**Odour-tracking robot steered by a living silkmoth**

**Who needs it and why**
- An insect-neuroscience laboratory wants to see how a silkmoth's brain follows a scent plume.
- A small wheeled robot carries a dissected male moth, reads its two neck motor nerves and drives as they command.

**What it must do**
- Carry the moth in its saline bath: payload up to 5 g.
- Keep the antennae 10 to 20 mm above the floor, in the plume.
- Walk at up to 30 mm/s while turning at up to 1.5 rad/s, and turn on the spot.
- Drive for an hour on one charge.
- Record two channels from 150 Hz to 3.2 kHz, with gain up to 80 dB.
- Let one person place each electrode by hand to 0.05 mm, over at least 5 mm in three directions.
- Hold that setting against a 0.1 N tug from a hose. A 1 N finger push may shift a joint but must not bend a part.
- Stop both drives with one finger, from above.

**What it must work with**
- Suction electrodes: glass capillaries 1 mm outside with 0.04 mm mouths, and syringes with Luer tips.
- An overhead camera, which needs two red lights at least 50 mm apart. The moth must not see them.
- 5 V USB chargers with Micro-B leads.

**Limits**
- Ready to run, hoses included: 250 mm wide, 200 mm long, 150 mm high.
- Under 600 g.
- Smooth, level indoor floor; salt water near the moth.

**Making and cost**
- Two a year, built by a laboratory instrument workshop.
- No money for moulds or dies. One mechanic does the fitting.
- A premium instrument: good recordings matter more than cost.

**Design reasoning**

**What the brief comes down to**

- Full walking speed plus full turn is the fastest wheel case.
- A 0.04 mm electrode mouth has to stay on a nerve while the robot drives. Play matters more than strength.
- Signals amplified 10,000 times ride beside two motors.
- At two a year, every mechanical piece must come from stock, a printer, a laser or ordinary machine tools.

**1. Two driven wheels and a skid**

Four fixed wheels would scrub sideways in every turn on the spot, and a castor kicks when it reverses. I use two wheels on a 113 mm track and an acetal skid 31 mm ahead of the axle. A second skid, 3 mm off the floor behind, catches the robot when the manipulators are removed.

- Speed: 30 + 1.5 × 56.5 = 115 mm/s at the faster wheel. On 56 mm tyres that is 39 rpm; the geared steppers give 60.
- Force: with about a fifth of a 5 N weight on the skid, skid and rolling drag stay below 0.5 N. The motors give 2 × 0.03 N m / 0.028 m = 2.1 N.
- Resolution: 20 steps × 50:1 is 1,000 steps a turn, or 0.18 mm of travel each.

**2. Carrying the wheel**

The stepper's 3 mm shaft ends 13.5 mm short of the tyre's middle plane. A turned aluminium adapter bridges the gap. It runs in an 8 × 12 × 3.5 ball bearing centred 5.75 mm from that plane, so the bearing carries the wheel and the gearbox's shaft sees only about a third of its load. The aluminium bearing housing also centres the motor and draws off its heat. A 3.5 mm hole through the housing lets a key reach the adapter's set screw.

**3. The moth goes low and in front**

On the top deck the antennae would be over 50 mm up. A folded tray hangs ahead of the base, 5 mm off the floor. It carries a printed bed with a saline well, which puts the moth's axis at 14.8 mm.

**4. The manipulators go high**

A bench micromanipulator can weigh as much as this whole robot may. Slides beside the moth would stand in the plume that its antennae have to smell: one slide with its knob is 27 mm long, more than the tray's width of 21 mm. So both manipulators stand on a crossbar behind the moth and reach down to it.

The crossbar is 1.21 mm stainless 430. As a flat strip its 36.5 mm overhang would bend 36.5³ / (3 × 200,000 × 2.66) = 0.03 mm per newton, nearly an electrode mouth. A 7 mm folded lip makes it more than twenty times stiffer. The steel is magnetic, so two magnets hold each foot while its two M2 screws go in from below.

**5. Coarse setting, then fine**

A 7 mm ball swivel and a 4 mm sliding rod bring the electrode near. Three screw slides place it. A wrist ball, an elbow and a holder pivot set its angle.

A round slide in a reamed bore needs clearance. With 0.02 mm over a 9 mm block, the electrode 80 mm away would wander 0.18 mm. Instead, each barrel has two flats that run in a right-angled V, and a sprung shoe presses it there with about 40 N.

- Rock: the barrel lifts at 40 × 4.5 = 180 N mm.
- Twist: it lifts at 40 × 1.55 × √2 = 88 N mm, or about 1 N at the electrode.
- Effort: friction on the three faces takes about 15 N to overcome. Through an M2 screw and its thrust face that is about 7 N mm, or under 2 N at the rim of an 8.3 mm knob.
- Fineness: the pitch is 0.4 mm, so 0.05 mm is an eighth of a turn.
- Travel: 6 mm, stopped by the ends of the barrel's slot.

The shoe is also the feed nut. The nut runs close under the screw's head, so the M2 × 25 screw must be threaded to the head.

**6. Electrode and suction**

The holder is clear acrylic. A silicone sleeve grips the 1 mm glass and seals it to a barbed nipple. Tape binds hose and lead to the arm, so they pull on the arm and not on the glass. Three small coils in the silver wire give slack for the elbow and holder. Stopcocks with Luer ports are wired to domed posts on the crossbar.

**7. Two separate supplies**

One battery for everything would put motor current on the amplifiers' ground. A 1,400 mAh lithium-ion cell in the base runs motors and logic. Two PP3 batteries feed only the amplifiers, at ±5 V after regulation. They weigh 81 g with their snaps and sit 51 mm behind the axle, which balances part of the manipulators' weight.

**8. Boards**

The controller closes the top of the base. A carrier sits 11 mm above it, the height of a mated socket and header. Amplifiers, preamplifiers and power board plug into the carrier, so a noisy channel can be swapped. Perforated brass shields cover the preamplifiers. The marker lights stand 66 mm apart in black tubes that rise above their tips.

**Making**

- Nylon powder printing (PA12): base body and rims. The base has bays, bosses and vents that would take many milling set-ups.
- Resin printing: moth bed.
- Laser and brake: crossbar, tray, cradle, shields. Laser only: hatch, links, leaves, liner, foam pad. Bends have an inside radius of one thickness. The tray is anodised after bending.
- Turning: adapters, spacers, posts, skids, ball studs, rods, knobs, screws, nipples, light tubes.
- Turning, then milling: bearing housings, swivel housings and barrels. The barrels are hard anodised to resist wear.
- Milling: brackets, guide blocks, clamps, angles, feed nuts, wrist housings, magnetic bases, holders.
- Sawn square bar: arms.
- FR4 boards: etched and soldered.
- Bought: steppers, bearings, tyres, cell, batteries, switches, connectors, lights, stopcocks, hoses, capillaries, magnets, inserts, screws.

**Assembly and service**

1. Melt the brass inserts into the base; fit the skids.
2. Join each stepper to its housing and screw that to the base. Build the wheels and lock them on the shafts.
3. Fit cradle, PP3 batteries and tray.
4. Stack controller, brackets, spacers and carrier. Plug in the motors and cell through the empty bay, then insert the cell and close the hatch.
5. Screw on the crossbar and posts; plug in the upper boards.
6. Glue in liner and bed, lay in the moth and melt wax round its neck.
7. Add the manipulators, then valves, hoses and leads.
8. Last, swing each manipulator up off the moth and fit its glass electrode. Before any later work the glass comes out first.

The cell comes out through the hatch on its own lead. The PP3 batteries pull out against the foam pad.

**Check against the brief**

| Target | Verdict |
|---|---|
| Payload 5 g | Met: moth, bed and tray, under 0.2 N at 25 mm, put 5 / 1.67 = 3 MPa in the hanger, which yields at 190; the motors give 2.1 N against 0.5 N of drag |
| Antennae 10–20 mm up | Met: about 13 to 15 mm |
| 30 mm/s with 1.5 rad/s | Met: 39 of 60 rpm; turning on the spot takes 29 |
| One hour | Met by calculation: 1.4 Ah / 1.1 A = 1.3 h; amplifiers 170 / 30 = 5.7 h |
| 150 Hz–3.2 kHz, 80 dB | Designed for: ×100 twice; noise to be tested |
| 0.05 mm over 5 mm | Travel met at 6 mm. Fineness to be tested, approaching from one side |
| Hold 0.1 N | To be tested. The swivel should hold about 50 N mm; the manipulator's weight uses about 20, leaving 0.3 N at the electrode |
| 1 N without bending | Met by calculation for the arm (about 10 MPa; yield 275), the link (25; yield 190), the wrist ball's steel spigot (71 / 1.09 = 65; yield about 240) and the rod's threaded neck (about 87 / 1.27 = 69, same steel). Missed for the glass electrode: 1 N at its tip would break it, and the splinters can cut the finger. A guard over the tip would keep it off the nerve, so this miss stays open: the laboratory must be asked whether the glass may be excepted, and its answer isn't in yet. The instructions have the glass fitted last and taken out first, so that no other fitting is done beside it |
| One-finger stop | Met: an upright slide switch on the carrier cuts both drives |
| Luer, 1 mm glass, Micro-B | Met: 6% Luer ports, a 1.15 mm bore for the glass, a Micro-B socket open to the rear |
| Lights 50 mm apart, hidden from the moth | Spacing met at 66 mm; stray light to be tested |
| 250 × 200 × 150 mm | Met as set for a moth: about 215 × 175 × 124, hoses included |
| Under 600 g | Estimated at 450 to 510 g; to be weighed |
| Cost | Not costed |

**Trade-offs I accept, and changes still due**

- Reversing a slide first takes up 0.06 mm at the shoe's pin and 0.04 mm of screw end play, besides the thread's own play.
- There are no encoders, so a skipped step goes unseen.
- The plug-in strips have no key. Both must be seen in their sockets before the amplifiers' supply is plugged in. One pin off could still ruin a board, so the strips must be keyed before release, say by a cut pin and a blocked contact; the model has no such key yet.
- The cell charges at 0.28 A, which takes five hours or more. The PP3 batteries charge outside the robot.
- Spilled saline would corrode a bare aluminium tray and soak into card under the bed, so the tray is anodised and the liner is polyester sheet. Spills must still be wiped up at once, as saline gets in at any scratch.
- The model's order of assembly puts the glass in before the manipulators are mounted. The instructions overrule it, but the model's order must be changed too before release.
- The hatch screws clear the floor by 4 mm, and the nose skid slides. This robot stays on smooth floors.

design.py (build123d, millimetres) builds the pieces and their assembly, and ends with product, the parts list, where each made piece names the folder of its shop programs. Its other words: bodies: what moves as one, the first standing still; joins: how the copies of a body hold; joints: a tree, each at 0 in the pose drawn; stops: copies that meet at the end of a range; couples: gears, screws, belts and cables; rolls: how it runs on the floor; cables: drawn only; order: each copy with the way it comes from, and how far; show: about six seconds of the product at work; along: threaded on before the wire is fixed; yearly: how many are made in a year; spec: the ratings, loads, sizes and flows of such a product; drives: what moves each axis; tools: tool points with their payload. Part 1 of 3:

FILE: design.py
"""Two-wheeled odour-tracking robot, steered by the neck nerves of a silkmoth. +x is its left, -y its front."""

from math import cos, radians, sin, sqrt, tan
from typing import NamedTuple

from build123d import *


# Wheels
TYRE_D, TYRE_W, TRACK = 56, 25, 113
AXLE_Z = TYRE_D / 2
TREAD_BLOCKS, TREAD_DEPTH, TREAD_GAP = 36, 0.8, 0.9
RIM_D, RIM_SEAT_D, RIM_LIP, TYRE_STRETCH = 42.6, 40, 1.2, 0.5
WEB_IN, WEB_OUT = 1.5, 4.5  # faces of the web, from the wheel's middle plane
BOLT_CIRCLE_R, BOLT_ANGLES = 9.5, (15, 135, 255)
ADAPTER_FLANGE_D, ADAPTER_FLANGE_T, ADAPTER_HUB_D, ADAPTER_END, PILOT_D = 25, 2.5, 7.9, -20.5, 6
ADAPTER_SCREW_Z = -16.5
BEARING_BORE, BEARING_D, BEARING_W, INNER_RING_D = 8, 12, 3.5, 9.2  # MR128 ball bearing
BEARING_Z, BEARING_PRESS = -4, 0.006  # its outer face, from the wheel's middle plane; its seat on the axle is k5
TUBE_D, TUBE_BORE, MOUNT_W, MOUNT_H, MOUNT_T, MOUNT_SCREWS = 14, 11, 25, 19, 2.5, (9.5, 7)  # tube and flange of the bearing housing

# Geared stepper, 15 mm can
MOTOR_D, MOTOR_L, MOTOR_FLANGE_T, MOTOR_EAR, MOTOR_BOSS_D = 15, 24, 1, 10, 6
SHAFT_D, SHAFT_FLAT, SHAFT_L = 3, 1, 12

# Base
BODY_R, BODY_FLAT, BODY_WALL, BODY_BOTTOM, BODY_TOP = 35, 32, 1.5, 6.5, 38.6
FRONT_PAD_Y, FRONT_PAD_W, REAR_PAD_Y, REAR_PAD_W = -37, 12, 37.5, 46
CELL_W, CELL_L, CELL_T = 34.5, 52, 10.4  # 103450 lithium-ion cell with its protection board and wrap
BAY_W, BAY_L, BAY_H, WALL_T = 35.5, 53.5, 11.3, 1.5  # 0.9 of its height is left for the cell to swell
CELL_RIB_X, CELL_RIB_PLAY = 13.5, 0.2
HATCH_T, HATCH_SCREW_X = 0.76, 23
SKID_D, SKID_THREAD, SKIDS = 8, 6, ((-31, 0), (31, 3))  # y and height over the floor of the nose and tail skid
DECK_WINDOW, DECK_WINDOW_Y = (34, 16), 18.5
VENT, VENT_ANGLES, DECK_VENT, DECK_VENT_AT = (13, 3), (31, 39), (15, 6), (23.2, 12.5)  # slots in each quarter of wall and deck
STACK_X, STACK_Y, SCREW_HOLE = 21, 25.5, 2.7  # the four M2.5 screws through the boards
HANGER_SCREW_Z, HANGER_HOLE = (28, 35), 2.9
CRADLE_SCREW_X, CRADLE_SCREW_Y = 19.5, 33.5

# Boards and their 2.54 mm connectors
BOARD_T, PITCH, PINS, PIN_HOLE = 1.6, 2.54, 5, 1.0
SOCKET_H, LOW_SOCKET_H, HEADER_H, PIN_L, SHORT_PIN_L = 8.5, 3, 2.5, 6, 2.5
BOARD_GAP = SOCKET_H + HEADER_H
CONTROLLER_Z = BODY_TOP
CARRIER_Z = CONTROLLER_Z + BOARD_T + BOARD_GAP
DECK_Z = CARRIER_Z + BOARD_T
AMP_Z = DECK_Z + BOARD_GAP
PREAMP_Z = DECK_Z + LOW_SOCKET_H + HEADER_H
CONTROLLER_R, CONTROLLER_HALF_L = 36.5, 35
CARRIER_HALF_W, CARRIER_HALF_L, CARRIER_CORNER = 41.5, 30, (16, 20)
AMP_W, AMP_L, AMP_AT, AMP_HEADER_Y = 23.5, 41.5, (12.25, -1.25), (-17.25, 19)
POWER_W, POWER_L, POWER_AT, POWER_HEADERS = 27, 19.5, (-14, 29.75), ((3.5, -7.25), (3.5, -2.25))
PREAMP_W, PREAMP_L, PREAMP_AT, PREAMP_HEADER_X = 30.5, 19.3, (43.25, -11.75), (-12, -4.5)
BUS_AT = (0, -9)
POWER_SWITCH_AT, POWER_SWITCH_SIZE, SLIDER_SIZE, SLIDER_THROW = (12, 27.7), (12.5, 4, 10), (3, 2, 1.5), 3
CHARGE_SOCKET_AT, CHARGE_LOBE_X = (-29, 33.1), -34.5
MOTOR_SOCKET_AT, CELL_SOCKET_AT, SUPPLY_SOCKET_AT = (11, 15), (0, 22.5), (2, 4)
LED_AT, LED_TUBE_D, LED_TUBE_BORE, LED_TUBE_H, LED_LEGS, LED_HOLE = (33, 2), 8, 6.2, 20.7, 10, 0.8
SHIELD_T, SHIELD_L, SHIELD_H, SHIELD_END_H, MESH_HOLE, MESH_PITCH = 0.3, 17.7, 10, 7, 1, 1.9
TERMINAL_X, TERMINAL_PITCH, TERMINAL_D, TERMINAL_H = 13.6, 4.5, 1.8, 3

# Batteries of the amplifiers: IEC 6HR61 (PP3)
PP3_L, PP3_W, PP3_T = 48.5, 26.5, 17
WRAP_EDGE = (22, 13, 6)  # where the shrink sleeve ends on a battery's base: length, width and corner radius
BATTERY_X, BATTERY_Z = 6, 12.5
CRADLE_T, CRADLE_HALF_W, CRADLE_WALL_W, CRADLE_WALL_H, CRADLE_GAP = 1.21, 23, 20, 27.5, 6.8
PAD_T, PAD_H = 10, 24  # foam, squeezed by 3.2 behind the widest PP3 (26.5) and by 1.2 behind the narrowest (24.5)
SWITCH_AT = (2, 76, 62)

# Crossbar, tray and valves
BAR_L, BAR_T, BAR_LIP, BAR_FRONT, BAR_REAR = 115, 1.21, 7, -38.5, -20.5
BAR_TOP = DECK_Z + BAR_T
BRACKET_W, BRACKET_NOSE_Y, BRACKET_NOSE_H = 6, -36, 5.8
TRAY_T, TRAY_W, TRAY_FRONT, TRAY_Z, TRAY_WALL_H, TRAY_WALL_L = 0.91, 21, -63, 5, 9, 21
HANGER_W, HANGER_SHOULDER, HANGER_TOP = 9, (24, 32), 46
LINER_W, LINER_L, LINER_T, LINER_FRONT = 17, 26, 0.5, -66
WAX_ROWS = ((-67.3, 5.5, 10.6), (-65, 7, 10.9), (-60, 8.2, 11.2), (-54, 8.4, 12.6), (-48, 8.4, 14.2), (-43, 8.2, 12.4), (-40.5, 7.5, 9))  # y, half width, height
WELL_W, WELL_Y, WELL_R, COLLAR_W = 8, (-66.1, -50), 2.5, 5.2
MOTH_AT, MOTH_R = (0, -62, 14.8), 2.8
POST_Y, POST_D, POST_THREAD = -33, 4.5, 6
POST_H = {"left": 12.5, "right": 8.5}
PORT_D, PORT_L, TIE_ALONG, TAPE_ALONG = 6, 14, 11, (4.2, 9.8)
VALVE_POSE = {"left": dict(heading=-38, pitch=14, roll=-7), "right": dict(heading=62, pitch=35, roll=-27)}

# Manipulator: magnetic base and ball swivel, sizes from the ball's centre
BALL_AT = Vector(60.5, -31, 71.5)
FOOT_X, FOOT_W, FOOT_T, PEDESTAL_X, PEDESTAL_TOP_W = (-33.5, 1), 13, 4.5, -9, 7
MAGNET_D, MAGNET_T, MAGNET_X, MAGNET_GLUE = 8, 3, (-24, -15), 0.15
FOOT_SCREW_X, FOOT_THREAD, FOOT_DRILL = (-30.5, -8.3), 3.5, 4.1  # two M2 screws from under the crossbar
HOUSING_D, HOUSING_Z, HOUSING_MOUTH_D, HOUSING_SCREW_Z = 13, (-11, 2.3), 6.2, -3.5
BALL_D, STEM_D, STEM_L = 7, 3.5, 11
BALL_SEAT_D, STEM_SPIGOT, PRESS = 7.04, (3, 5), 0.03
LOCK_KNOB_D, LOCK_KNOB_Z = 15, (-17, -12.5)
LOCK_THREAD, LOCK_CORE = (8, 0.75), 7.25

# Manipulator: coarse rod in its spring clamp
CLAMP_L, CLAMP_H, CLAMP_T, CLAMP_OFFSET, CLAMP_WINDOW = 17, 10.5, 5.5, 3.5, 8.5
CLAMP_ROD_Z, CLAMP_SCREW_Z = 7.3, 2.7
LEAF_T, LEAF_PRELOAD = 0.76, 0.2
ROD_D, ROD_L, ROD_THREAD, ROD_HOLE_AT = 4, 50, 6.5, 4.5
CLAMP_ROD_X = -CLAMP_T / 2 + ROD_D / 2 - LEAF_PRELOAD

# Manipulator: three fine slides. Each is a barrel with two flats, which a sprung shoe presses into the V of a guide block
TRAVEL, FEED_PITCH, SET_AT = 6, 0.4, 1  # SET_AT: how far each slide stands from its inner stop
BLOCK_W, BLOCK_T, BLOCK_R = 9, 9, 1.5
BARREL_D, BARREL_L, SPIGOT_D, SPIGOT_L = 6.4, 16.5, 5, 4.5
WAY_AT, WAY_W, WAY_R, GIB_FLAT = 2.8, 6.9, 1.2, 2.2  # from the barrel's axis to the V's faces and to the shoe's flat; the block's opening
HEAD_POCKET_D, HEAD_SEAT, END_PLAY = 4, 2.5, 0.04  # the feed screw's head is sunk in the spigot
GUIDE_FIRST = BLOCK_T / 2 + 0.3
GUIDE_AT = GUIDE_FIRST + SET_AT
NUT_L, NUT_W, NUT_END, SHOE_D, SHOE_T, NUT_PLAY = 4.2, 3.2, -1.5, 5.3, 0.7, 0.1  # the feed nut's stem, and its head, which is the shoe
WAVE_WASHER = (5, 2.2, 0, 0.5)  # DIN 137 M2 as fitted: outside, bore, and its two faces
GIB_THREAD, GIB_BOSS, GIB_PIN, GIB_SLOT = (6, 0.5), (3.8, 6), (2, 1.5), (4.4, 1.3, 1)  # the boss's corner in x and y; the screw's dog point and its slot
GIB_SCREW_AT = GIB_FLAT + SHOE_T + WAVE_WASHER[3]
BOND = 0.03  # play of a spigot that is set in retaining compound
KNOB_D, KNOB_L, KNOB_SCREW_Z = 8.3, 6.3, 2.5
ROD_SKEW, SOCKET_SKEW, WRIST_SKEW = 6, 7, 8.4
ANGLE_T, ANGLE_W, ANGLE_ACROSS, ANGLE_BACK = 4.6, 8, 9.5, 4.2

# Manipulator: wrist, arm and pipette holder
WRIST_ROD_L = 30
WRIST_AF, WRIST_Z, WRIST_LUG_X, WRIST_LUG_Z = 8, (-9, 1.9), 9.5, -5
WRIST_ROD_Z, WRIST_ROD_END, WRIST_CLAMP_X = -1.6, 4.3, 7
WRIST_BALL_D, WRIST_SEAT_D, WRIST_NECK_D, WRIST_NECK_L, WRIST_SPIGOT = 4.74, 4.763, 2.7, 5.5, (2.2, 5)
WRIST_KNOB_D = 10
WRIST_THREAD, WRIST_CORE = (6, 0.75), 5.2
ARM_W, ARM_L = 4, 26
WRAP_Z, WRAP_T, BUNDLE_AT, BUNDLE_D = (16.5, 22), 0.3, (7, 4.5), 6.5
LINK_L, LINK_W, LINK_T, LINK_SLOT = 18, 5.5, 1.9, (9, 2)
HOLDER_T, HOLDER_W, HOLDER_Z, HOLDER_TAPER_Z, HOLDER_TIP_W = 5, (-2.9, 5), (-3, 23), 11, 3
PIPETTE_X, PIPETTE_D, PIPETTE_Z, SLEEVE_D, SLEEVE_BORE, SLEEVE_Z = 3, 1, (3.5, 32.5), 2, 0.8, (0.5, 10.5)
SLEEVE_SEAT_D = 2.3  # the sleeve swells to 2.09 over the glass and to 2.22 over the nipple
NIPPLE_Z, NIPPLE_BORE, NIPPLE_STEM_D, NIPPLE_COLLAR, NIPPLE_BARB_D = (-8.2, 3.3), (0.9, 0.6), 1.25, (3, 1.4), 2.1
WIRE_D, WIRE_HOLE, WIRE_END = 0.25, 0.4, 27  # the electrode's silver wire
PIPETTE_CLAMP_Z = {"edge": 8.5, "face": 5.6}
HOLDER_BOSS_W, HOLDER_BOSS_H = 4.4, 3.4
THUMB_D, THUMB_H, THUMB_L = 6.5, 4.5, 7.5
CLAMP_KNOB_D, CLAMP_KNOB_H, CLAMP_KNOB_L = 5.5, 5, 5.1

# The hand-set joints, in degrees and mm. The two manipulators are the same unit but for their holders; the right one lies turned over.
SIDES = {"left": 1, "right": -1}
POSE = {
    "left": dict(swing=-6, dip=15, turn=24, rod=24.5, spin=33, clock=0, reach=11.5, wrist=9, lift=24, roll=22, elbow=78, holder=15),
    "right": dict(swing=15, dip=15, turn=41, rod=22.5, spin=103, clock=-64, reach=20, wrist=43, lift=8, roll=7, elbow=42, holder=37),
}
RANGES = {  # from those settings, until something is in the way; near its ends an elbow's link pushes the taped hose aside
    "left": dict(swivel=dict(tilt=(-21, 30), lean=(-16, 30), turn=(-200, 0)), rod=(-180, 180), wrist=dict(tilt=(-18, 18), lean=(-6, 6), turn=(-70, 228)), elbow=(-59, 222), holder=(-98, 168)),
    "right": dict(swivel=dict(tilt=(-22, 13), lean=(-30, 13), turn=(0, 56)), rod=(-30, 227), wrist=dict(tilt=(-12, 18), lean=(-6, 6), turn=(-249, 93)), elbow=(-186, 87), holder=(-134, 101)),
}

X, Y, Z = Vector(1, 0, 0), Vector(0, 1, 0), Vector(0, 0, 1)
LOW = (Align.CENTER, Align.CENTER, Align.MIN)
COARSE = {2: 0.4, 2.5: 0.45, 3: 0.5}


class Bore(NamedTuple):
    """A drilled hole. thread: the tapped length; lead: the chamfer at its mouth; fine: the pitch, if it isn't coarse."""

    at: Vector
    along: Vector
    d: float
    depth: float
    thread: float = 0
    ream: bool = False
    blind: bool = False
    lead: float = 0
    fine: float = 0

    @property
    def pitch(self):
        return self.fine or COARSE[self.d]


def half_section(*points):
    """The outline (radius, z) of a round piece."""
    with BuildSketch(Plane.XZ) as sketch:
        Polygon(*points, align=None)
    return sketch.sketch


def drill(bores):
    """Cuts the bores into the piece that is being built."""
    for bore in bores:
        r = bore.d / 2
        core = r - bore.pitch / 2 if 0 < bore.thread < bore.depth else r
        wall = [(r + bore.lead, 0), (r, bore.lead)] if bore.lead else [(r, 0)]
        wall += [(r, bore.thread), (core, bore.thread)] if core < r else []
        tip = bore.depth + bore.blind * core * tan(radians(31))
        outline = Face(Wire.make_polygon([(u, 0, v) for u, v in [(0, 0), *wall, (core, bore.depth), (0, tip)]]))
        add(Solid.revolve(outline, 360, Axis.Z).moved(Location(Plane(bore.at, z_dir=bore.along))), mode=Mode.SUBTRACT)


def stud(d, pitch, root, tip):
    """Outline of a male thread from its chamfered tip back to a relief at the shoulder."""
    way, core, relief = (1 if tip > root else -1), round(d / 2 - 0.65 * pitch, 2), 1.3
    return [(0, tip), (core, tip), (d / 2, tip - way * (d / 2 - core)), (d / 2, root + way * relief), (core, root + way * relief), (core, root)]


def knob(d, near, far, edge=0.3):
    """Outline of a knurled head with both edges broken."""
    way = 1 if far > near else -1
    return [(d / 2 - edge, near), (d / 2, near + way * edge), (d / 2, far - way * edge), (d / 2 - edge, far)]


def pin_row(x, y, angle=0):
    """The pins of one five-way connector."""
    return [(x + (k - PINS // 2) * PITCH * cos(radians(angle)), y + (k - PINS // 2) * PITCH * sin(radians(angle))) for k in range(PINS)]


def bent_strip(points, thickness):
    """Section of a sheet whose outside runs through the points, bent at an inside radius of one thickness; the metal lies to the left."""
    corners = [Vector(*p) for p in points]
    lefts = [Z.cross((b - a).normalized()) for a, b in zip(corners, corners[1:])]
    shifts = [lefts[0], *(a + b for a, b in zip(lefts, lefts[1:])), lefts[-1]]
    with BuildSketch() as sketch:
        with BuildLine():
            outside = FilletPolyline(*corners, radius=2 * thickness)
            inside = FilletPolyline(*(p + s * thickness for p, s in zip(corners, shifts)), radius=thickness)
            for k in (0, -1):
                Line(corners[k], corners[k] + shifts[k] * thickness)
        make_face()
    return sketch.sketch


# ---------------------------------------------------------------- base and wheels

STACK_SCREWS = [(x * STACK_X, y * STACK_Y) for y in (-1, 1) for x in (1, -1)]
QUARTERS = [(x, y) for x in (1, -1) for y in (1, -1)]
MOUNT_HOLES = [(x * MOUNT_SCREWS[0], y * MOUNT_SCREWS[1]) for x, y in QUARTERS]
INSERTS = {  # place of the mouth, and the way out of it
    2: [*((Vector(x * BODY_FLAT, y, AXLE_Z + z), X * x) for x in (1, -1) for y, z in MOUNT_HOLES), *((Vector(x * HATCH_SCREW_X, 0, BODY_BOTTOM), -Z) for x in (1, -1))],
    2.5: [
        *((Vector(x, y, BODY_TOP), Z) for x, y in STACK_SCREWS),
        *((Vector(0, FRONT_PAD_Y, z), -Y) for z in HANGER_SCREW_Z),
        *((Vector(x * CRADLE_SCREW_X, CRADLE_SCREW_Y, BATTERY_Z), -Z) for x in (1, -1)),
    ],
    3: [(Vector(0, y, BODY_BOTTOM + high), -Z) for y, high in SKIDS],
}
INSERT_L = {2: 3, 2.5: 4, 3: 6}
INSERT_HOLE = {2: 3, 2.5: 3.5, 3: 4}  # the holes that heat-set inserts ask for: their knurls are 0.5 larger, and melt into the wall


def make_base_body():
    """Round tub with the cell's bay below and a pad for a bearing housing in each flat; air rises through deck and wall past the motors"""
    height, bay_top = BODY_TOP - BODY_BOTTOM, BODY_BOTTOM + BAY_H
    with BuildPart() as part:
        with BuildSketch(Plane.XY.offset(BODY_BOTTOM)):
            Circle(BODY_R)
            Rectangle(2 * BODY_FLAT, 2 * BODY_R, mode=Mode.INTERSECT)
        extrude(amount=height)
        with BuildSketch(Plane.XY.offset(BATTERY_Z)):
            with Locations((0, REAR_PAD_Y - 7)):
                RectangleRounded(REAR_PAD_W, 14, 2)
        extrude(amount=BODY_TOP - BATTERY_Z)
        with BuildSketch(Plane.XY.offset(BODY_BOTTOM)) as room:
            Circle(BODY_R - BODY_WALL)
            Rectangle(2 * (BODY_FLAT - BODY_WALL), 2 * BODY_R, mode=Mode.INTERSECT)
        extrude(amount=height, mode=Mode.SUBTRACT)
        for x, y in QUARTERS:
            for angle in VENT_ANGLES:
                out = Vector(x * cos(radians(angle)), y * sin(radians(angle)))
                with BuildSketch(Plane(out * BODY_R + Z * AXLE_Z, x_dir=Z, z_dir=out)):
                    SlotOverall(*VENT)
                extrude(amount=-2 * BODY_WALL, mode=Mode.SUBTRACT)
        # Deck over the cell, and the walls of its bay
        with BuildSketch(Plane.XY.offset(bay_top)):
            add(room.sketch_local)
            with GridLocations(2 * DECK_VENT_AT[0], 2 * DECK_VENT_AT[1], 2, 2):
                SlotOverall(*DECK_VENT, rotation=90, mode=Mode.SUBTRACT)
            # The plugs of cell and motors go in through the empty bay
            with Locations((0, DECK_WINDOW_Y)):
                RectangleRounded(*DECK_WINDOW, 2, mode=Mode.SUBTRACT)
        extrude(amount=WALL_T)
        with Locations((0, 0, BODY_BOTTOM)):
            Box(BAY_W + 2 * WALL_T, BAY_L + 2 * WALL_T, BAY_H, align=LOW)
        # Bosses for the inserts
        with Locations(*((x, y, bay_top) for x, y in STACK_SCREWS)):
            Cylinder(3.5, BODY_TOP - bay_top, align=LOW)
        with Locations(*((0, y, BODY_BOTTOM) for y, _ in SKIDS)):
            Cylinder(4.2, BAY_H, align=LOW)
        with Locations((HATCH_SCREW_X - 1, 0, BODY_BOTTOM), (1 - HATCH_SCREW_X, 0, BODY_BOTTOM)):
            Box(8, 6, BAY_H, align=LOW)
        with Locations((0, FRONT_PAD_Y + 3, BODY_BOTTOM)):
            Box(FRONT_PAD_W, 6, height, align=LOW)
        with Locations((BODY_FLAT - 2.5, 0, bay_top), (2.5 - BODY_FLAT, 0, bay_top)):
            Box(5, MOUNT_W + 3, BODY_TOP - bay_top, align=LOW)
        with Locations((0, 0, BODY_BOTTOM)):
            Box(BAY_W, BAY_L, BAY_H, align=LOW, mode=Mode.SUBTRACT)
        # Two ribs hold the cell down by its edges, which don't swell
        with Locations((CELL_RIB_X, 0, BODY_BOTTOM + CELL_T + CELL_RIB_PLAY), (-CELL_RIB_X, 0, BODY_BOTTOM + CELL_T + CELL_RIB_PLAY)):
            Box(WALL_T, 2 * DECK_WINDOW_Y - DECK_WINDOW[1], BAY_H - CELL_T, align=LOW)
        # Notch for the tail skid; room for each motor, and for its ears and their screws
        with Locations((0, SKIDS[1][0], BODY_BOTTOM)):
            Box(SKID_D + 2, SKID_D + 2, SKIDS[1][1], align=LOW, mode=Mode.SUBTRACT)
        for x in (1, -1):
            with BuildSketch(Plane((x * BODY_FLAT, 0, AXLE_Z), x_dir=Y, z_dir=X * x)):
                SlotCenterToCenter(2 * MOTOR_EAR, 6.8)
            extrude(amount=-3, mode=Mode.SUBTRACT)
        drill([Bore(Vector(x * BODY_FLAT, 0, AXLE_Z), -X * x, MOTOR_D + 0.6, 6, lead=0.3) for x in (1, -1)])
        drill([Bore(at, -out, INSERT_HOLE[d], INSERT_L[d] + 1) for d, places in INSERTS.items() for at, out in places])
    return part.part


def make_hatch():
    """Closes the cell's bay from below"""
    with BuildPart() as part:
        with BuildSketch():
            RectangleRounded(BAY_W + 2 * WALL_T, BAY_L - 0.5, 2)
            SlotCenterToCenter(2 * HATCH_SCREW_X, 7)
            with Locations((HATCH_SCREW_X, 0), (-HATCH_SCREW_X, 0)):
                Circle(1.2, mode=Mode.SUBTRACT)
        extrude(amount=HATCH_T)
    return part.part


def make_skid():
    """The robot rides on the nose skid; the tail skid catches it when the manipulators are raised or taken off"""
    r = SKID_D / 2
    with BuildPart() as part:
        revolve(half_section(*stud(3, 0.5, 0, SKID_THREAD), (r, 0), (r, r - BODY_BOTTOM), (0, r - BODY_BOTTOM)), Axis.Z)
        with Locations((0, 0, r - BODY_BOTTOM)):
            Sphere(r, arc_size2=0, align=(Align.CENTER, Align.CENTER, Align.MAX))
    return part.part


def make_stepper():
    """Can, gear case and flange"""
    r = MOTOR_D / 2
    with BuildPart() as part:
        revolve(half_section((0, -MOTOR_L), (r - 0.5, -MOTOR_L), (r, 0.5 - MOTOR_L), (r, -12.4), (r - 0.4, -12), (r, -11.6), (r, 0), (MOTOR_BOSS_D / 2, 0), (MOTOR_BOSS_D / 2, 3), (0, 3)), Axis.Z)
        with BuildSketch():
            Circle(r)
            SlotCenterToCenter(2 * MOTOR_EAR, 6, rotation=90)
            with Locations((0, MOTOR_EAR), (0, -MOTOR_EAR)):
                Circle(1.1, mode=Mode.SUBTRACT)
        extrude(amount=MOTOR_FLANGE_T)
        with Locations((0, 0, -MOTOR_L - 1)):
            Box(7, 6, 2)
        drill([Bore(Z * 3, -Z, SHAFT_D + 0.05, 9)])
    return part.part


def make_stepper_shaft():
    """Output shaft with its flat"""
    with BuildPart() as part:
        revolve(half_section((0, -6), (SHAFT_D / 2, -6), (SHAFT_D / 2, SHAFT_L - 0.3), (SHAFT_D / 2 - 0.3, SHAFT_L), (0, SHAFT_L)), Axis.Z)
        with Locations((SHAFT_FLAT + 1, 0, 5)):
            Box(2, SHAFT_D, SHAFT_L, align=LOW, mode=Mode.SUBTRACT)
    return part.part


BOLTS = [Vector(BOLT_CIRCLE_R, 0, 0).rotate(Axis.Z, angle) for angle in BOLT_ANGLES]
ADAPTER_END_BORES = [Bore(Z * (WEB_IN + 1.3), -Z, 3, 7.5, thread=5.5, blind=True), Bore(Z * ADAPTER_END, Z, SHAFT_D + 0.02, 9.5, ream=True, blind=True, lead=0.3)]
ADAPTER_BORES = [*(Bore(at + Z * WEB_IN, -Z, 3.2, ADAPTER_FLANGE_T) for at in BOLTS), Bore(Vector(ADAPTER_HUB_D / 2, 0, ADAPTER_SCREW_Z), -X, 3, ADAPTER_HUB_D / 2, thread=ADAPTER_HUB_D / 2)]


def make_shaft_adapter():
    """Axle of the wide wheel: it runs in the bearing just behind its flange, and the stepper's shaft drives its inner end"""
    hub, back, pilot, top = ADAPTER_HUB_D / 2, WEB_IN - ADAPTER_FLANGE_T, PILOT_D / 2, WEB_IN + 1.3
    seat, shoulder, seat_from = (BEARING_BORE + BEARING_PRESS) / 2, INNER_RING_D / 2, BEARING_Z - BEARING_W
    with BuildPart() as part:
        axle = [(0, ADAPTER_END), (hub - 0.3, ADAPTER_END), (hub, ADAPTER_END + 0.3), (hub, seat_from - 0.5), (seat, seat_from), (seat, BEARING_Z), (shoulder, BEARING_Z), (shoulder, back)]
        revolve(half_section(*axle, *knob(ADAPTER_FLANGE_D, back, WEB_IN), (pilot, WEB_IN), (pilot, top - 0.3), (pilot - 0.3, top), (0, top)), Axis.Z)
        drill(ADAPTER_END_BORES + ADAPTER_BORES)
    return part.part


HUB_OVER_FLAT = TRACK / 2 - BODY_FLAT  # from the base's flat to the wheel's middle plane
TUBE_L = HUB_OVER_FLAT + BEARING_Z
MOUNT_BORES = [Bore(Vector(x, y, 0), Z, 2.2, MOUNT_T) for x, y in MOUNT_HOLES]
MOTOR_BORES = [Bore(X * (x * MOTOR_EAR), Z, 2, MOUNT_T, thread=MOUNT_T) for x in (1, -1)]
MOTOR_PILOT = Bore(Vector(0, 0, 0), Z, MOTOR_BOSS_D + 0.02, MOUNT_T, ream=True, lead=0.3)
KEY_HOLE = Bore(Vector(TUBE_D / 2, 0, HUB_OVER_FLAT + ADAPTER_SCREW_Z), -X, 3.5, TUBE_D)  # for the adapter's set screw
BEARING_SEAT = [(BEARING_D / 2 + 0.3, TUBE_L), (BEARING_D / 2, TUBE_L - 0.3), (BEARING_D / 2, TUBE_L - BEARING_W), (TUBE_BORE / 2, TUBE_L - BEARING_W)]


def turned_housing():
    """The bearing housing with its flange still round; the bearing's seat is H7"""
    tube, flange = TUBE_D / 2, 0.6 * MOUNT_W
    with BuildPart() as part:
        revolve(half_section((0, 0), (flange, 0), (flange, MOUNT_T), (tube, MOUNT_T), (tube, TUBE_L - 0.3), (tube - 0.3, TUBE_L), *BEARING_SEAT, (TUBE_BORE / 2, MOUNT_T), (0, MOUNT_T)), Axis.Z)
        drill([MOTOR_PILOT])
    return part.part


def make_bearing_housing():
    """Takes the wheel's load to four screws in the base. The stepper is centred and screwed on its back, and sheds its heat into it"""
    with BuildPart() as part:
        add(turned_housing())
        with BuildSketch():
            RectangleRounded(MOUNT_W, MOUNT_H, 2.5)
        extrude(amount=TUBE_L, mode=Mode.INTERSECT)
        drill([*MOUNT_BORES, *MOTOR_BORES, KEY_HOLE])
    return part.part


def make_rim():
    lip, seat, half = RIM_D / 2, RIM_SEAT_D / 2, TYRE_W / 2
    with BuildPart() as part:
        tyre_side = [(lip, -half), (lip, RIM_LIP - half), (seat, RIM_LIP - half), (seat, half - RIM_LIP), (lip, half - RIM_LIP), (lip, half)]
        dish = [(seat - 0.2, half), (seat - 1, half - 1.5), (seat - 1.6, half - 3), (seat - 4.5, WEB_OUT), (4.8, WEB_OUT), (4.5, WEB_OUT + 2), (3.5, WEB_OUT + 2), (3.2, WEB_OUT), (1.7, WEB_OUT)]
        back = [(1.7, WEB_IN + 1.5), (PILOT_D / 2 + 0.15, WEB_IN + 1.5), (PILOT_D / 2 + 0.15, WEB_IN + 0.4), (PILOT_D / 2 + 0.55, WEB_IN), (seat - 1.6, WEB_IN), (seat - 1.3, -half)]
        revolve(half_section(*tyre_side, *dish, *back), Axis.Z)
        drill([Bore(at + Z * WEB_OUT, -Z, 3.4, WEB_OUT - WEB_IN) for at in BOLTS])
    return part.part


def make_tyre():
    """The hollow tyre is drawn solid"""
    r, half, lip, seat = TYRE_D / 2, TYRE_W / 2, RIM_D / 2 + 0.1, RIM_SEAT_D / 2 - TYRE_STRETCH
    grooves = (-7.5, -0.8, 0.8, 7.5)
    with BuildPart() as part:
        with BuildSketch(Plane.XZ) as section:
            Polygon((seat, RIM_LIP - half), (lip, RIM_LIP - half), (lip, -half), (r, -half), (r, half), (lip, half), (lip, half - RIM_LIP), (seat, half - RIM_LIP), align=None)
            fillet(section.vertices().group_by(Axis.X)[-1], 3)
            with Locations(*((r, z) for z in grooves)):
                Rectangle(2 * TREAD_DEPTH, TREAD_GAP, mode=Mode.SUBTRACT)
        revolve(axis=Axis.Z)
        # Four staggered rows of blocks
        for row, (low, high) in enumerate(((-half, grooves[0]), grooves[:2], grooves[2:], (grooves[3], half))):
            with BuildSketch(Plane.XY.offset(low)):
                with PolarLocations(r + 1.1 - TREAD_DEPTH, TREAD_BLOCKS, start_angle=(row % 2 + 0.5) * 180 / TREAD_BLOCKS):
                    Rectangle(2, TREAD_GAP)
            extrude(amount=high - low, mode=Mode.SUBTRACT)
    return part.part


# ---------------------------------------------------------------- frame, tray and batteries


def make_spacer():
    """Between the controller and the carrier"""
    with BuildPart() as part:
        revolve(half_section((SCREW_HOLE / 2, 0), *knob(5, 0, BOARD_GAP, 0.2), (SCREW_HOLE / 2, BOARD_GAP)), Axis.Z)
    return part.part


BRACKET_BORES = [Bore(Z * BOARD_GAP, -Z, SCREW_HOLE, BOARD_GAP), Bore(Vector(0, POST_Y + STACK_Y, BOARD_GAP + BOARD_T), -Z, 2.5, BRACKET_NOSE_H, thread=BRACKET_NOSE_H)]


def make_bracket():
    """Spaces the boards at the front, and its nose carries the crossbar"""
    half, nose, top, step = BRACKET_W / 2, BRACKET_NOSE_Y + STACK_Y, BOARD_GAP + BOARD_T, STACK_Y - CARRIER_HALF_L - 0.3
    with BuildPart() as part:
        with BuildSketch(Plane.YZ) as side:
            Polygon((-half, 0), (half, 0), (half, BOARD_GAP), (step + 2.5, BOARD_GAP), (step + 2.5, BOARD_GAP - 1.5), (step, BOARD_GAP - 1.5), (step, top), (nose, top), (nose, top - BRACKET_NOSE_H), (-half, top - BRACKET_NOSE_H), align=None)
            fillet([v for v in side.vertices() if abs(v.Y - BOARD_GAP + 1.5) < 0.01], 1.1)
            fillet([v for v in side.vertices() if abs(v.X + half) + abs(v.Y - top + BRACKET_NOSE_H) < 0.01], 1.2)
        extrude(amount=half, both=True)
        drill(BRACKET_BORES)
    return part.part


CROSSBAR_BORES = [
    *(Bore(Vector(x * STACK_X, y, BAR_T), -Z, SCREW_HOLE, BAR_T) for x in (1, -1) for y in (-STACK_Y, POST_Y)),
    *(Bore(Vector(side * (BALL_AT.X + x), BALL_AT.Y, BAR_T), -Z, 2.1, BAR_T) for side in (1, -1) for x in FOOT_SCREW_X),
]


def make_crossbar():
    with BuildPart() as part:
        extrude(Plane.YZ * bent_strip([(BAR_REAR, BAR_T), (BAR_FRONT, BAR_T), (BAR_FRONT, BAR_T - BAR_LIP)], BAR_T), amount=BAR_L / 2, both=True)
        drill(CROSSBAR_BORES)
    return part.part


TRAY_NECK = TRAY_W / 2 - 2 * TRAY_T  # half the width at the hanger's bend
HANGER_EDGE = [(TRAY_NECK, TRAY_Z + 4), (TRAY_W / 2, TRAY_Z + 6), (TRAY_W / 2, HANGER_SHOULDER[0]), (HANGER_W / 2, HANGER_SHOULDER[1]), (HANGER_W / 2, HANGER_TOP)]


def make_tray():
    """Channel for the wax bed, and the hanger that holds it ahead of the base."""
    half, top, edge = TRAY_W / 2, TRAY_Z + TRAY_WALL_H, [(TRAY_NECK, TRAY_Z), *HANGER_EDGE]
    with BuildPart() as part:
        extrude(Plane.YZ * bent_strip([(TRAY_FRONT, TRAY_Z), (FRONT_PAD_Y, TRAY_Z), (FRONT_PAD_Y, HANGER_TOP)], TRAY_T), amount=half, both=True)
        with BuildSketch(Plane.XZ):
            Polygon(*edge, *((-x, z) for x, z in reversed(edge)), align=None)
            with Locations(*((0, z) for z in HANGER_SCREW_Z)):
                Circle(HANGER_HOLE / 2, mode=Mode.SUBTRACT)
        extrude(amount=-TRAY_FRONT, mode=Mode.INTERSECT)
        extrude(Plane.XZ.offset(-TRAY_FRONT - TRAY_WALL_L) * bent_strip([(-half, top), (-half, TRAY_Z), (half, TRAY_Z), (half, top)], TRAY_T), amount=TRAY_WALL_L, dir=-Y)
    return part.part


def make_liner():
    with BuildPart() as part:
        Box(LINER_W, LINER_L, LINER_T, align=LOW)
    return part.part


WAX_Z = TRAY_Z + TRAY_T + LINER_T
MOTH_PLACE = Location(Plane(MOTH_AT, x_dir=X, z_dir=-Y))


def collar_notch():
    """The gap in the well's front wall that the moth's neck is laid in."""
    with BuildSketch(Plane.XZ.offset(-WELL_Y[0])) as notch:
        with Locations((0, MOTH_AT[2] - WAX_Z + COLLAR_W / 2)):
            SlotCenterToCenter(COLLAR_W, COLLAR_W, rotation=90)
    return notch.sketch


def mound():
    with BuildPart() as part:
        for y, half, height in WAX_ROWS:
            with BuildSketch(Plane.XZ.offset(-y)):
                with BuildLine():
                    flank = [(half, 0), (0.93 * half, 0.65 * height), (0.55 * half, 0.96 * height)]
                    arch = Spline(*flank, (0, height), *((-x, z) for x, z in reversed(flank)))
                    Line(arch @ 1, arch @ 0)
                make_face()
        loft()
    return part.part


def make_wax_bed():
    """A mound with a well of saline that covers the thorax's nerves and both pipette tips."""
    with BuildPart() as part:
        add(mound())
        with BuildSketch(Plane.XY.offset(MOTH_AT[2] - MOTH_R - WAX_Z)):
            with Locations((0, sum(WELL_Y) / 2)):
                RectangleRounded(WELL_W, WELL_Y[1] - WELL_Y[0], WELL_R)
        extrude(amount=WELL_W + 2, mode=Mode.SUBTRACT)
        extrude(collar_notch(), amount=2, both=True, mode=Mode.SUBTRACT)
    return part.part


def make_wax_collar():
    """Melted into the notch round the moth: it holds the head still, keeps the antennae dry and shuts the well."""
    with BuildPart() as part:
        extrude(collar_notch(), amount=2)
        add(mound(), mode=Mode.INTERSECT)
        with Locations(Pos(0, 0, -WAX_Z) * MOTH_PLACE):
            add(make_moth(), mode=Mode.SUBTRACT)
    return part.part


def make_moth():
    """Thorax, neck and head, belly up, with the two antennae."""
    with BuildPart() as part:
        revolve(half_section((0, -4.5), (1.8, -4.2), (MOTH_R, -2.5), (MOTH_R, 1), (2, 2.8), (1.1, 3.5), (1.1, 4.1), (1.9, 4.8), (2.1, 5.8), (1.6, 6.9), (0, 7.4)), Axis.Z)
        for way in (1, -1):
            with Locations(Plane((way, 0, 6), z_dir=(way, -0.5, 0.7))):
                Cone(0.5, 0.2, 5, align=LOW)
    return part.part


CRADLE_BACK, CRADLE_FRONT = REAR_PAD_Y + PP3_W + CRADLE_GAP + CRADLE_T, CRADLE_SCREW_Y - 3.5


def cradle_plan(back):
    """The shelf as it fits round the base, and the strip that becomes its wall."""
    half, left, right = CRADLE_HALF_W, BATTERY_X + CRADLE_WALL_W / 2, BATTERY_X - CRADLE_WALL_W / 2
    wide, narrow = REAR_PAD_Y + 6, CRADLE_BACK - 7
    with BuildSketch() as plan:
        Polygon((half, CRADLE_FRONT), (half, wide), (left, narrow), (left, back), (right, back), (right, narrow), (-half, wide), (-half, CRADLE_FRONT), align=None)
        Circle(BODY_R + 0.5, mode=Mode.SUBTRACT)
        with Locations((CRADLE_SCREW_X, CRADLE_SCREW_Y), (-CRADLE_SCREW_X, CRADLE_SCREW_Y)):
            Circle(HANGER_HOLE / 2, mode=Mode.SUBTRACT)
    return plan.sketch


def make_cradle():
    """Shelf for the two batteries, and a back wall for the pad"""
    under = BATTERY_Z - CRADLE_T
    with BuildPart() as part:
        extrude(Plane.YZ * bent_strip([(CRADLE_FRONT, under), (CRADLE_BACK, under), (CRADLE_BACK, BATTERY_Z + CRADLE_WALL_H)], CRADLE_T), amount=CRADLE_HALF_W, both=True)
        extrude(Pos(0, 0, under) * cradle_plan(CRADLE_BACK), amount=CRADLE_T + CRADLE_WALL_H, mode=Mode.INTERSECT)
    return part.part


def make_battery_pad():
    """Presses both batteries against the base; they pull out sideways or upward"""
    with BuildPart() as part:
        Box(CRADLE_WALL_W, PAD_H, PAD_T, align=LOW)
    return part.part


def make_battery():
    with BuildPart() as part:
        with BuildSketch(Plane.YZ.offset(2 - PP3_L / 2)):
            RectangleRounded(PP3_W, PP3_T, 2.5)
        extrude(amount=PP3_L - 2)
        fillet(part.faces().sort_by(Axis.X)[-1].edges(), 1.5)
        with BuildSketch(Plane.YZ.offset(PP3_L / 2)):
            RectangleRounded(*WRAP_EDGE)
        extrude(amount=-0.2, mode=Mode.SUBTRACT)
        with BuildSketch(Plane.YZ.offset(-PP3_L / 2)):
            with Locations((6.35, 0), (-6.35, 0)):
                Circle(3)
        extrude(amount=2)
    return part.part


def make_battery_snap():
    """Clip for a PP3's studs"""
    with BuildPart() as part:
        with BuildSketch(Plane.YZ.offset(1.8 - PP3_L / 2)):
            SlotOverall(25, 12)
        extrude(amount=-4.5)
        drill([Bore(Vector(1.8 - PP3_L / 2, y, 0), -X, 6, 1.8) for y in (6.35, -6.35)])
    return part.part


def make_cell():
    """Lithium-ion cell with its protection board"""
    with BuildPart() as part:
        with BuildSketch(Plane.XZ):
            RectangleRounded(CELL_W, CELL_T, 3)
        extrude(amount=CELL_L / 2, both=True)
    return part.part


def make_switch():
    with BuildPart() as part:
        Box(7, 10, 5)
        fillet(part.edges(), 0.5)
        with Locations((0, 1, 2.5)):
            Box(2, 2, 1.5, align=LOW)
    return part.part


# ---------------------------------------------------------------- boards

AMP_HEADERS = [(0, y, 0) for y in AMP_HEADER_Y]
PREAMP_HEADERS = [(x, 0, 90) for x in PREAMP_HEADER_X]
AMP_SOCKETS = [(side * AMP_AT[0], AMP_AT[1] + y, 0) for side in (1, -1) for y in AMP_HEADER_Y]
POWER_SOCKETS = [(POWER_AT[0] + x, POWER_AT[1] + y, 0) for x, y in POWER_HEADERS]
PREAMP_SOCKETS = [(side * (PREAMP_AT[0] + x), PREAMP_AT[1], side * 90) for side in (1, -1) for x in PREAMP_HEADER_X]
TALL_SOCKETS = [*AMP_SOCKETS, *POWER_SOCKETS]
LEAD_PADS = [(TERMINAL_X, k * TERMINAL_PITCH) for k in (1, 0, -1)]  # nerve, screen and bath, on a preamplifier
LEDS = [(side * LED_AT[0], LED_AT[1]) for side in (1, -1)]
SWITCH_LEGS = (-PITCH, 0, PITCH)


def board(outline, connectors, screws=(), legs=(), terminals=()):
    """A bare board with the holes of its connectors and screws, the legs of its lamps and switch, and its terminals."""
    with BuildPart() as part:
        with BuildSketch():
            add(outline)
            for places, d in (([*(pin for place in connectors for pin in pin_row(*place)), *terminals], PIN_HOLE), (screws, SCREW_HOLE), (legs, LED_HOLE)):
                for place in places:
                    with Locations(place):
                        Circle(d / 2, mode=Mode.SUBTRACT)
        extrude(amount=BOARD_T)
    return part.part


def make_controller():
    """Microcontroller, two stepper drivers and the radio link; the cell's charger and its socket on a lobe at the rear"""
    with BuildSketch() as outline:
        Circle(CONTROLLER_R)
        Rectangle(2 * BODY_FLAT, 2 * CONTROLLER_HALF_L, mode=Mode.INTERSECT)
        Polygon((0, 0), (0, CONTROLLER_HALF_L), (CHARGE_LOBE_X, CONTROLLER_HALF_L), (CHARGE_LOBE_X, STACK_Y), (-BODY_FLAT, MOTOR_EAR), align=None)
    return board(outline.sketch, [(*BUS_AT, 0)], STACK_SCREWS)


def make_carrier():
    w, l, (dx, dy) = CARRIER_HALF_W, CARRIER_HALF_L, CARRIER_CORNER
    half = [(w - dx, -l), (w, -dy), (w, l - dy), (w - dx, l)]
    legs = [*((x + way * PITCH / 2, y) for x, y in LEDS for way in (1, -1)), *((POWER_SWITCH_AT[0] + x, POWER_SWITCH_AT[1]) for x in SWITCH_LEGS)]
    with BuildSketch() as outline:
        Polygon(*half, *((-x, y) for x, y in reversed(half)), align=None)
    return board(outline.sketch, [*TALL_SOCKETS, *PREAMP_SOCKETS, (*BUS_AT, 0)], STACK_SCREWS, legs)


def plug_in_board(width, length, connectors, terminals=()):
    with BuildSketch() as outline:
        RectangleRounded(width, length, 0.8)
    return board(outline.sketch, connectors, terminals=terminals)


def make_amplifier():
    return plug_in_board(AMP_W, AMP_L, AMP_HEADERS)


def make_preamplifier():
    return plug_in_board(PREAMP_W, PREAMP_L, PREAMP_HEADERS, LEAD_PADS)


def make_power_board():
    return plug_in_board(POWER_W, POWER_L, POWER_HEADERS)


def socket_strip(height, pin_l):
    """Stands on z = 0, its tails in the board; the spring contacts are plain holes"""
    with BuildPart() as part:
        Box(PINS * PITCH, 2.5, height, align=LOW)
        with Locations(*((x, y, -BOARD_T - 0.5) for x, y in pin_row(0, 0))):
            Cylinder(0.45, BOARD_T + 0.5, align=LOW)
        with Locations(*((x, y, height - pin_l - 0.1) for x, y in pin_row(0, 0))):
            Cylinder(0.35, pin_l + 0.1, align=LOW, mode=Mode.SUBTRACT)
    return part.part


def make_socket():
    return socket_strip(SOCKET_H, PIN_L)


def make_low_socket():
    return socket_strip(LOW_SOCKET_H, SHORT_PIN_L)


def header_strip(pin_l):
    """Hangs under z = 0, its tails in the board; the square pins are drawn round"""
    with BuildPart() as part:
        with Locations((0, 0, -HEADER_H)):
            Box(PINS * PITCH, 2.5, HEADER_H, align=LOW)
        with Locations(*pin_row(0, 0)):
            Cylinder(0.45, BOARD_T + 1, align=LOW)
        with Locations(*((x, y, -HEADER_H - pin_l) for x, y in pin_row(0, 0))):
            Cylinder(0.35, pin_l, align=LOW)
    return part.part


def make_header():
    return header_strip(PIN_L)


def make_short_header():
    return header_strip(SHORT_PIN_L)


def wire_socket(ways):
    """JST PH shroud with its key slot"""
    with BuildPart() as part:
        Box(2 * ways + 1.9, 4.5, 6, align=LOW)
        with Locations((0, 0, 1.5)):
            Box(2 * ways + 0.9, 3.5, 4.5, align=LOW, mode=Mode.SUBTRACT)
        with Locations((0, 2, 1.5)):
            Box(1.6, 1, 4.5, align=LOW, mode=Mode.SUBTRACT)
    return part.part


def wire_plug(ways):
    """JST PH plug with its key"""
    with BuildPart() as part:
        with Locations((0, 0, 1.5)):
            Box(2 * ways + 0.94, 3.54, 6.5, align=LOW)
        with Locations((0, 1.75, 1.5)):
            Box(1.4, 1, 6.5, align=LOW)
    return part.part


def make_charge_socket():
    """USB Micro-B receptacle, open toward +y: a 6.9 x 1.85 mouth round its tongue"""
    with BuildPart() as part:
        with BuildSketch(Plane.XZ.shift_origin((0, 0, 1.25))):
            RectangleRounded(7.5, 2.5, 0.6)
        extrude(amount=2.5, both=True)
        with BuildSketch(Plane.XZ.shift_origin((0, 0, 1.25)).offset(1)):
            RectangleRounded(6.9, 1.85, 0.4)
            with Locations((0, 0.3)):
                Rectangle(5, 0.6, mode=Mode.SUBTRACT)
        extrude(amount=-3.5, mode=Mode.SUBTRACT)
    return part.part


def make_power_switch():
    """Stands on the carrier's rear edge, where a finger comes at it from above; it cuts both drives."""
    length, width, high = SLIDER_SIZE
    with BuildPart() as part:
        Box(*POWER_SWITCH_SIZE, align=LOW)
        with Locations((0, 0, POWER_SWITCH_SIZE[2] - high)):
            Box(length + SLIDER_THROW, width + 0.1, high, align=LOW, mode=Mode.SUBTRACT)
        with Locations(*((x, 0, -BOARD_T - 1) for x in SWITCH_LEGS)):
            Cylinder(LED_HOLE / 2 - 0.05, BOARD_T + 1, align=LOW)
    return part.part


def make_power_slider():
    length, width, high = SLIDER_SIZE
    with BuildPart() as part:
        Box(length, width, 2 * high)
        chamfer(part.edges().group_by(Axis.Z)[-1], 0.3)
    return part.part


def make_lead_terminal():
    """Turret post that one core of an electrode's lead is soldered to."""
    r, waist, pin = TERMINAL_D / 2, 0.3 * TERMINAL_D, PIN_HOLE / 2 - 0.05
    with BuildPart() as part:
        revolve(half_section((0, -BOARD_T - 0.5), (pin, -BOARD_T - 0.5), (pin, 0), (r, 0), (r, 0.8), (waist, 0.8), (waist, TERMINAL_H - 0.8), (r, TERMINAL_H - 0.8), (r, TERMINAL_H), (0, TERMINAL_H)), Axis.Z)
    return part.part


def make_led():
    with BuildPart() as part:
        with Locations((PITCH / 2, 0, -BOARD_T - 1), (-PITCH / 2, 0, -BOARD_T - 1)):
            Cylinder(LED_HOLE / 2 - 0.05, LED_LEGS + BOARD_T + 1, align=LOW)
        with Locations((0, 0, LED_LEGS)):
            Cylinder(2.9, 1, align=LOW)
            Cylinder(2.5, 8.6, align=LOW)
        fillet(part.edges().sort_by(Axis.Z)[-1], 2.4)
    return part.part


def make_led_tube():
    """Hides the marker's light from the moth's eyes."""
    with BuildPart() as part:
        Cylinder(LED_TUBE_D / 2, LED_TUBE_H, align=LOW)
        Hole(LED_TUBE_BORE / 2)
    return part.part


def mesh(width, length):
    """Centres of the staggered holes that fit a panel."""
    step = MESH_PITCH * sqrt(3) / 2
    columns, rows = int((width - MESH_HOLE) / MESH_PITCH) + 1, int((length - MESH_HOLE) / step) + 1
    return [((i - (columns - 1 - j % 2) / 2) * MESH_PITCH, (j - (rows - 1) / 2) * step) for j in range(rows) for i in range(columns - j % 2)]


SHIELD_MARGIN, SHIELD_RELIEF = 1.4, 3 * SHIELD_T  # plain metal beside each bend and edge; the gap at each corner
SHIELD_TOP_HOLES = mesh(PREAMP_W - 2 * SHIELD_MARGIN, SHIELD_L - 2 * SHIELD_MARGIN)
SHIELD_SIDE_HOLES = mesh(PREAMP_W - 2 * SHIELD_MARGIN, SHIELD_H - 2 * SHIELD_MARGIN)
SHIELD_END_HOLES = mesh(SHIELD_L - 2 * SHIELD_MARGIN, SHIELD_END_H - 2 * SHIELD_MARGIN)


def make_shield():
    """Perforated cover, soldered to four ground pads of a preamplifier; the short ends leave a gap for the leads."""
    w, l, low = PREAMP_W / 2, SHIELD_L / 2, SHIELD_H - SHIELD_END_H
    with BuildPart() as part:
        extrude(Plane.YZ * bent_strip([(l, 0), (l, SHIELD_H), (-l, SHIELD_H), (-l, 0)], SHIELD_T), amount=w - SHIELD_RELIEF, both=True)
        extrude(Plane.XZ * bent_strip([(w, low), (w, SHIELD_H), (-w, SHIELD_H), (-w, low)], SHIELD_T), amount=l - SHIELD_RELIEF, both=True)
        for plane, holes, reach in ((Plane.XY.offset(SHIELD_H), SHIELD_TOP_HOLES, 1), (Plane.XZ.shift_origin((0, 0, SHIELD_H / 2)), SHIELD_SIDE_HOLES, l + 1), (Plane.YZ.shift_origin((0, 0, low + SHIELD_END_H / 2)), SHIELD_END_HOLES, w + 1)):
            with BuildSketch(plane):
                with Locations(*holes):
                    Circle(MESH_HOLE / 2)
            extrude(amount=reach, both=True, mode=Mode.SUBTRACT)
    return part.part

# ---------------------------------------------------------------- stopcocks


def post_bores(height):
    return [Bore(Vector(0, POST_D / 2, height - POST_D / 2), -Y, 1.2, POST_D)]


def valve_post(height):
    """Bolts the crossbar to a bracket; a stopcock is wired to its domed end."""
    r = POST_D / 2
    with BuildPart() as part:
        revolve(half_section(*stud(2.5, 0.45, 0, -POST_THREAD), (r, 0), (r, height - r), (0, height - r)), Axis.Z)
        with Locations((0, 0, height - r)):
            Sphere(r, arc_size1=0, align=LOW)
        drill(post_bores(height))
    return part.part


def make_long_post():
    return valve_post(POST_H["left"])


def make_short_post():
    return valve_post(POST_H["right"])


TIE_DROP, TIE_WIRE = (POST_D + PORT_D) / 2, 0.7


def make_tie():
    """Three turns of wire round the port, and a bight through the post."""
    r, reach = PORT_D / 2 + TIE_WIRE / 2, POST_D / 2 + 0.9
    with BuildPart() as part:
        with BuildSketch(Plane.XY):
            with Locations(*((k * 0.8 * TIE_WIRE, r) for k in (-1, 0, 1))):
                Circle(TIE_WIRE / 2)
        revolve(axis=Axis.X)
        with BuildLine() as bight:
            FilletPolyline((0, -r - 0.1, 0), (0, -reach, -TIE_DROP), (0, reach, -TIE_DROP), (0, r + 0.1, 0), radius=0.8)
        with BuildSketch(Plane(bight.line @ 0, z_dir=bight.line % 0)):
            Circle(0.4 * TIE_WIRE)
        sweep(path=bight.line)
    return part.part


def make_stopcock():
    """Three female Luer ports (ISO 80369-7, 6% taper): syringe, hose and vent."""
    r = PORT_D / 2
    with BuildPart() as part:
        Cylinder(3.75, 14)
        port = half_section((0, 0), (r, 0), (r, PORT_L - 1), (r + 0.6, PORT_L - 1), (r + 0.6, PORT_L), (0, PORT_L))
        for way in (X, -X, Y):
            revolve(Plane((0, 0, 0), z_dir=way) * port, Axis((0, 0, 0), way))
        for way in (X, -X, Y):
            with Locations(Plane(way * (PORT_L - 7.5), z_dir=way)):
                Cone(1.92, 2.145, 7.5, align=LOW, mode=Mode.SUBTRACT)
        drill([Bore(X * PORT_L, -X, 1.8, 2 * PORT_L), Bore(Y * PORT_L, -Y, 1.8, PORT_L), Bore(Z * 7, -Z, 5.5, 14)])
    return part.part


def make_stopcock_lever():
    """The handle points at the port that is shut."""
    with BuildPart() as part:
        Cylinder(2.73, 14)
        with Locations((0, 0, 7)):
            Cylinder(5, 3, align=LOW)
        with BuildSketch(Plane.XY.offset(7.5)):
            Circle(3.4)
            with Locations((7.5, 0)):
                SlotCenterToCenter(15, 4.2)
            with PolarLocations(2.5, 3, start_angle=90, angular_range=270):
                SlotCenterToCenter(2.5, 2.2)
            with Locations((9.5, 0)), GridLocations(3, 7.2, 3, 2):
                Circle(1.8, mode=Mode.SUBTRACT)
        extrude(amount=6)
        drill([Bore(Z * 13.5, -Z, 3.8, 1), Bore(Vector(15, 0, 13.5), -Z, 2.4, 0.3), Bore(Y * 3, -Y, 1.8, 6), Bore(X * -3, X, 1.8, 3)])
    return part.part


def make_hose_barb():
    """Male Luer cone (ISO 80369-7) in a stopcock's port, and a barb for the hose under the tape"""
    with BuildPart() as part:
        revolve(half_section((0.5, -5), (1.995, -5), (2.145, 0), (2.175, 1), (2.6, 1), (2.6, 2), (0.8, 2), (0.8, 4), (1.1, 4), (0.7, 6), (0.5, 6)), Axis.Z)
    return part.part


# ---------------------------------------------------------------- manipulator

BALL_HEIGHT = BALL_AT.Z - BAR_TOP
FOOT_SCREW_SEAT = BALL_HEIGHT - LOCK_THREAD[0] / 2 - 0.4 - 10  # the head of the M2 x 10 that holds the housing
FOOT_BORES = [Bore(Vector(HOUSING_SCREW_Z, 0, 0), Z, 2.2, BALL_HEIGHT - HOUSING_D / 2 + 0.5)]
FOOT_POCKETS = [*(Bore(Vector(x, 0, 0), Z, MAGNET_D + 0.1, MAGNET_T + MAGNET_GLUE) for x in MAGNET_X), Bore(Vector(HOUSING_SCREW_Z, 0, 0), Z, 4.5, FOOT_SCREW_SEAT)]
FOOT_THREADS = [Bore(Vector(x, 0, 0), Z, 2, FOOT_DRILL, thread=FOOT_THREAD) for x in FOOT_SCREW_X]
PEDESTAL_H = BALL_HEIGHT - sqrt(HOUSING_D**2 - (PEDESTAL_TOP_W - 1) ** 2) / 2


def make_magnetic_base():
    """Its magnets hold it while two screws, 22 apart, are put in from under the crossbar"""
    with BuildPart() as part:
        with Locations((sum(FOOT_X) / 2, 0, 0)):
            Box(FOOT_X[1] - FOOT_X[0], FOOT_W, FOOT_T, align=LOW)
        with BuildSketch(Plane.YZ.offset(PEDESTAL_X)):
            Polygon((-FOOT_W / 2, FOOT_T), (FOOT_W / 2, FOOT_T), (PEDESTAL_TOP_W / 2, PEDESTAL_H), (-PEDESTAL_TOP_W / 2, PEDESTAL_H), align=None)
            with Locations((0, BALL_HEIGHT)):
                Circle(HOUSING_D / 2, mode=Mode.SUBTRACT)
        extrude(amount=FOOT_X[1] - PEDESTAL_X)
        drill(FOOT_POCKETS + FOOT_BORES + FOOT_THREADS)
    return part.part


HOUSING_BORES = [Bore(Vector(-HOUSING_D / 2, 0, HOUSING_SCREW_Z), X, 2, HOUSING_D / 2 - 2, thread=HOUSING_D / 2 - 2)]
HOUSING_THREAD_END, HOUSING_SLOT_W, HOUSING_LIP = -2.5, STEM_D + 0.3, sqrt(BALL_SEAT_D**2 - HOUSING_MOUTH_D**2) / 2


def make_swivel_housing():
    """The slot lets the stem stand upright. The ball bears in a spherical seat behind the mouth"""
    r, (back, front), mouth, lip = HOUSING_D / 2, HOUSING_Z, HOUSING_MOUTH_D / 2, HOUSING_LIP
    with BuildPart() as part:
        with BuildSketch(Plane.XZ):
            with BuildLine():
                Polyline((mouth, lip), (mouth, lip + 0.2), (mouth + front - lip - 0.2, front), (r - 1, front), (r, front - 1), (r, back + 0.4), (r - 0.4, back), (LOCK_THREAD[0] / 2, back), (LOCK_THREAD[0] / 2, HOUSING_THREAD_END), (LOCK_CORE / 2, HOUSING_THREAD_END), (LOCK_CORE / 2, -0.3), (BALL_SEAT_D / 2, 0))
                RadiusArc((BALL_SEAT_D / 2, 0), (mouth, lip), -BALL_SEAT_D / 2)
            make_face()
        revolve(axis=Axis.Z)
        with BuildSketch(Plane.YZ):
            with Locations((0, front)):
                SlotCenterToCenter(2 * front, HOUSING_SLOT_W, rotation=90)
        extrude(amount=r, mode=Mode.SUBTRACT)
        drill(HOUSING_BORES)
    return part.part


def ball_stud(ball_d, stem_d, stem_l, spigot):
    """A ball on a stem. Its spigot (hole size, length) is knurled and pressed in, so the ball can't unscrew and slips before the stem bends."""
    r, tip = (spigot[0] + PRESS) / 2, stem_l + spigot[1]
    with BuildPart() as part:
        Sphere(ball_d / 2)
        revolve(half_section((0, tip), (r - 0.3, tip), (r, tip - 0.3), (r, stem_l), (stem_d / 2, stem_l), (stem_d / 2, 0), (0, 0)), Axis.Z)
    return part.part


def make_ball_stud():
    return ball_stud(BALL_D, STEM_D, STEM_L, STEM_SPIGOT)


def ball_cone(ball_d):
    """Apex and rim of the 120 degree cone that touches a ball at the origin."""
    apex, nose = -ball_d / 2 / sin(radians(60)), -0.39 * ball_d
    return (0, apex), ((nose - apex) * tan(radians(60)), nose)


def ball_screw(ball_d, thread, head_d, head_z, thread_end, nose_d):
    """A knurled screw whose coned nose presses a ball, at the origin, into its seat."""
    apex, rim = ball_cone(ball_d)
    shank = stud(*thread, head_z[1], thread_end)[1:]
    with BuildPart() as part:
        revolve(half_section(apex, rim, (nose_d / 2, rim[1]), (nose_d / 2, thread_end), *shank, *knob(head_d, head_z[1], head_z[0], 0.4), (0, head_z[0])), Axis.Z)
    return part.part


THREAD_SPARE = 2  # each lock screw's thread ends so far short of the tap's tip when it presses its ball
LOCK_THREAD_END, WRIST_KNOB_Z = HOUSING_THREAD_END - THREAD_SPARE, (-12, -9.5)
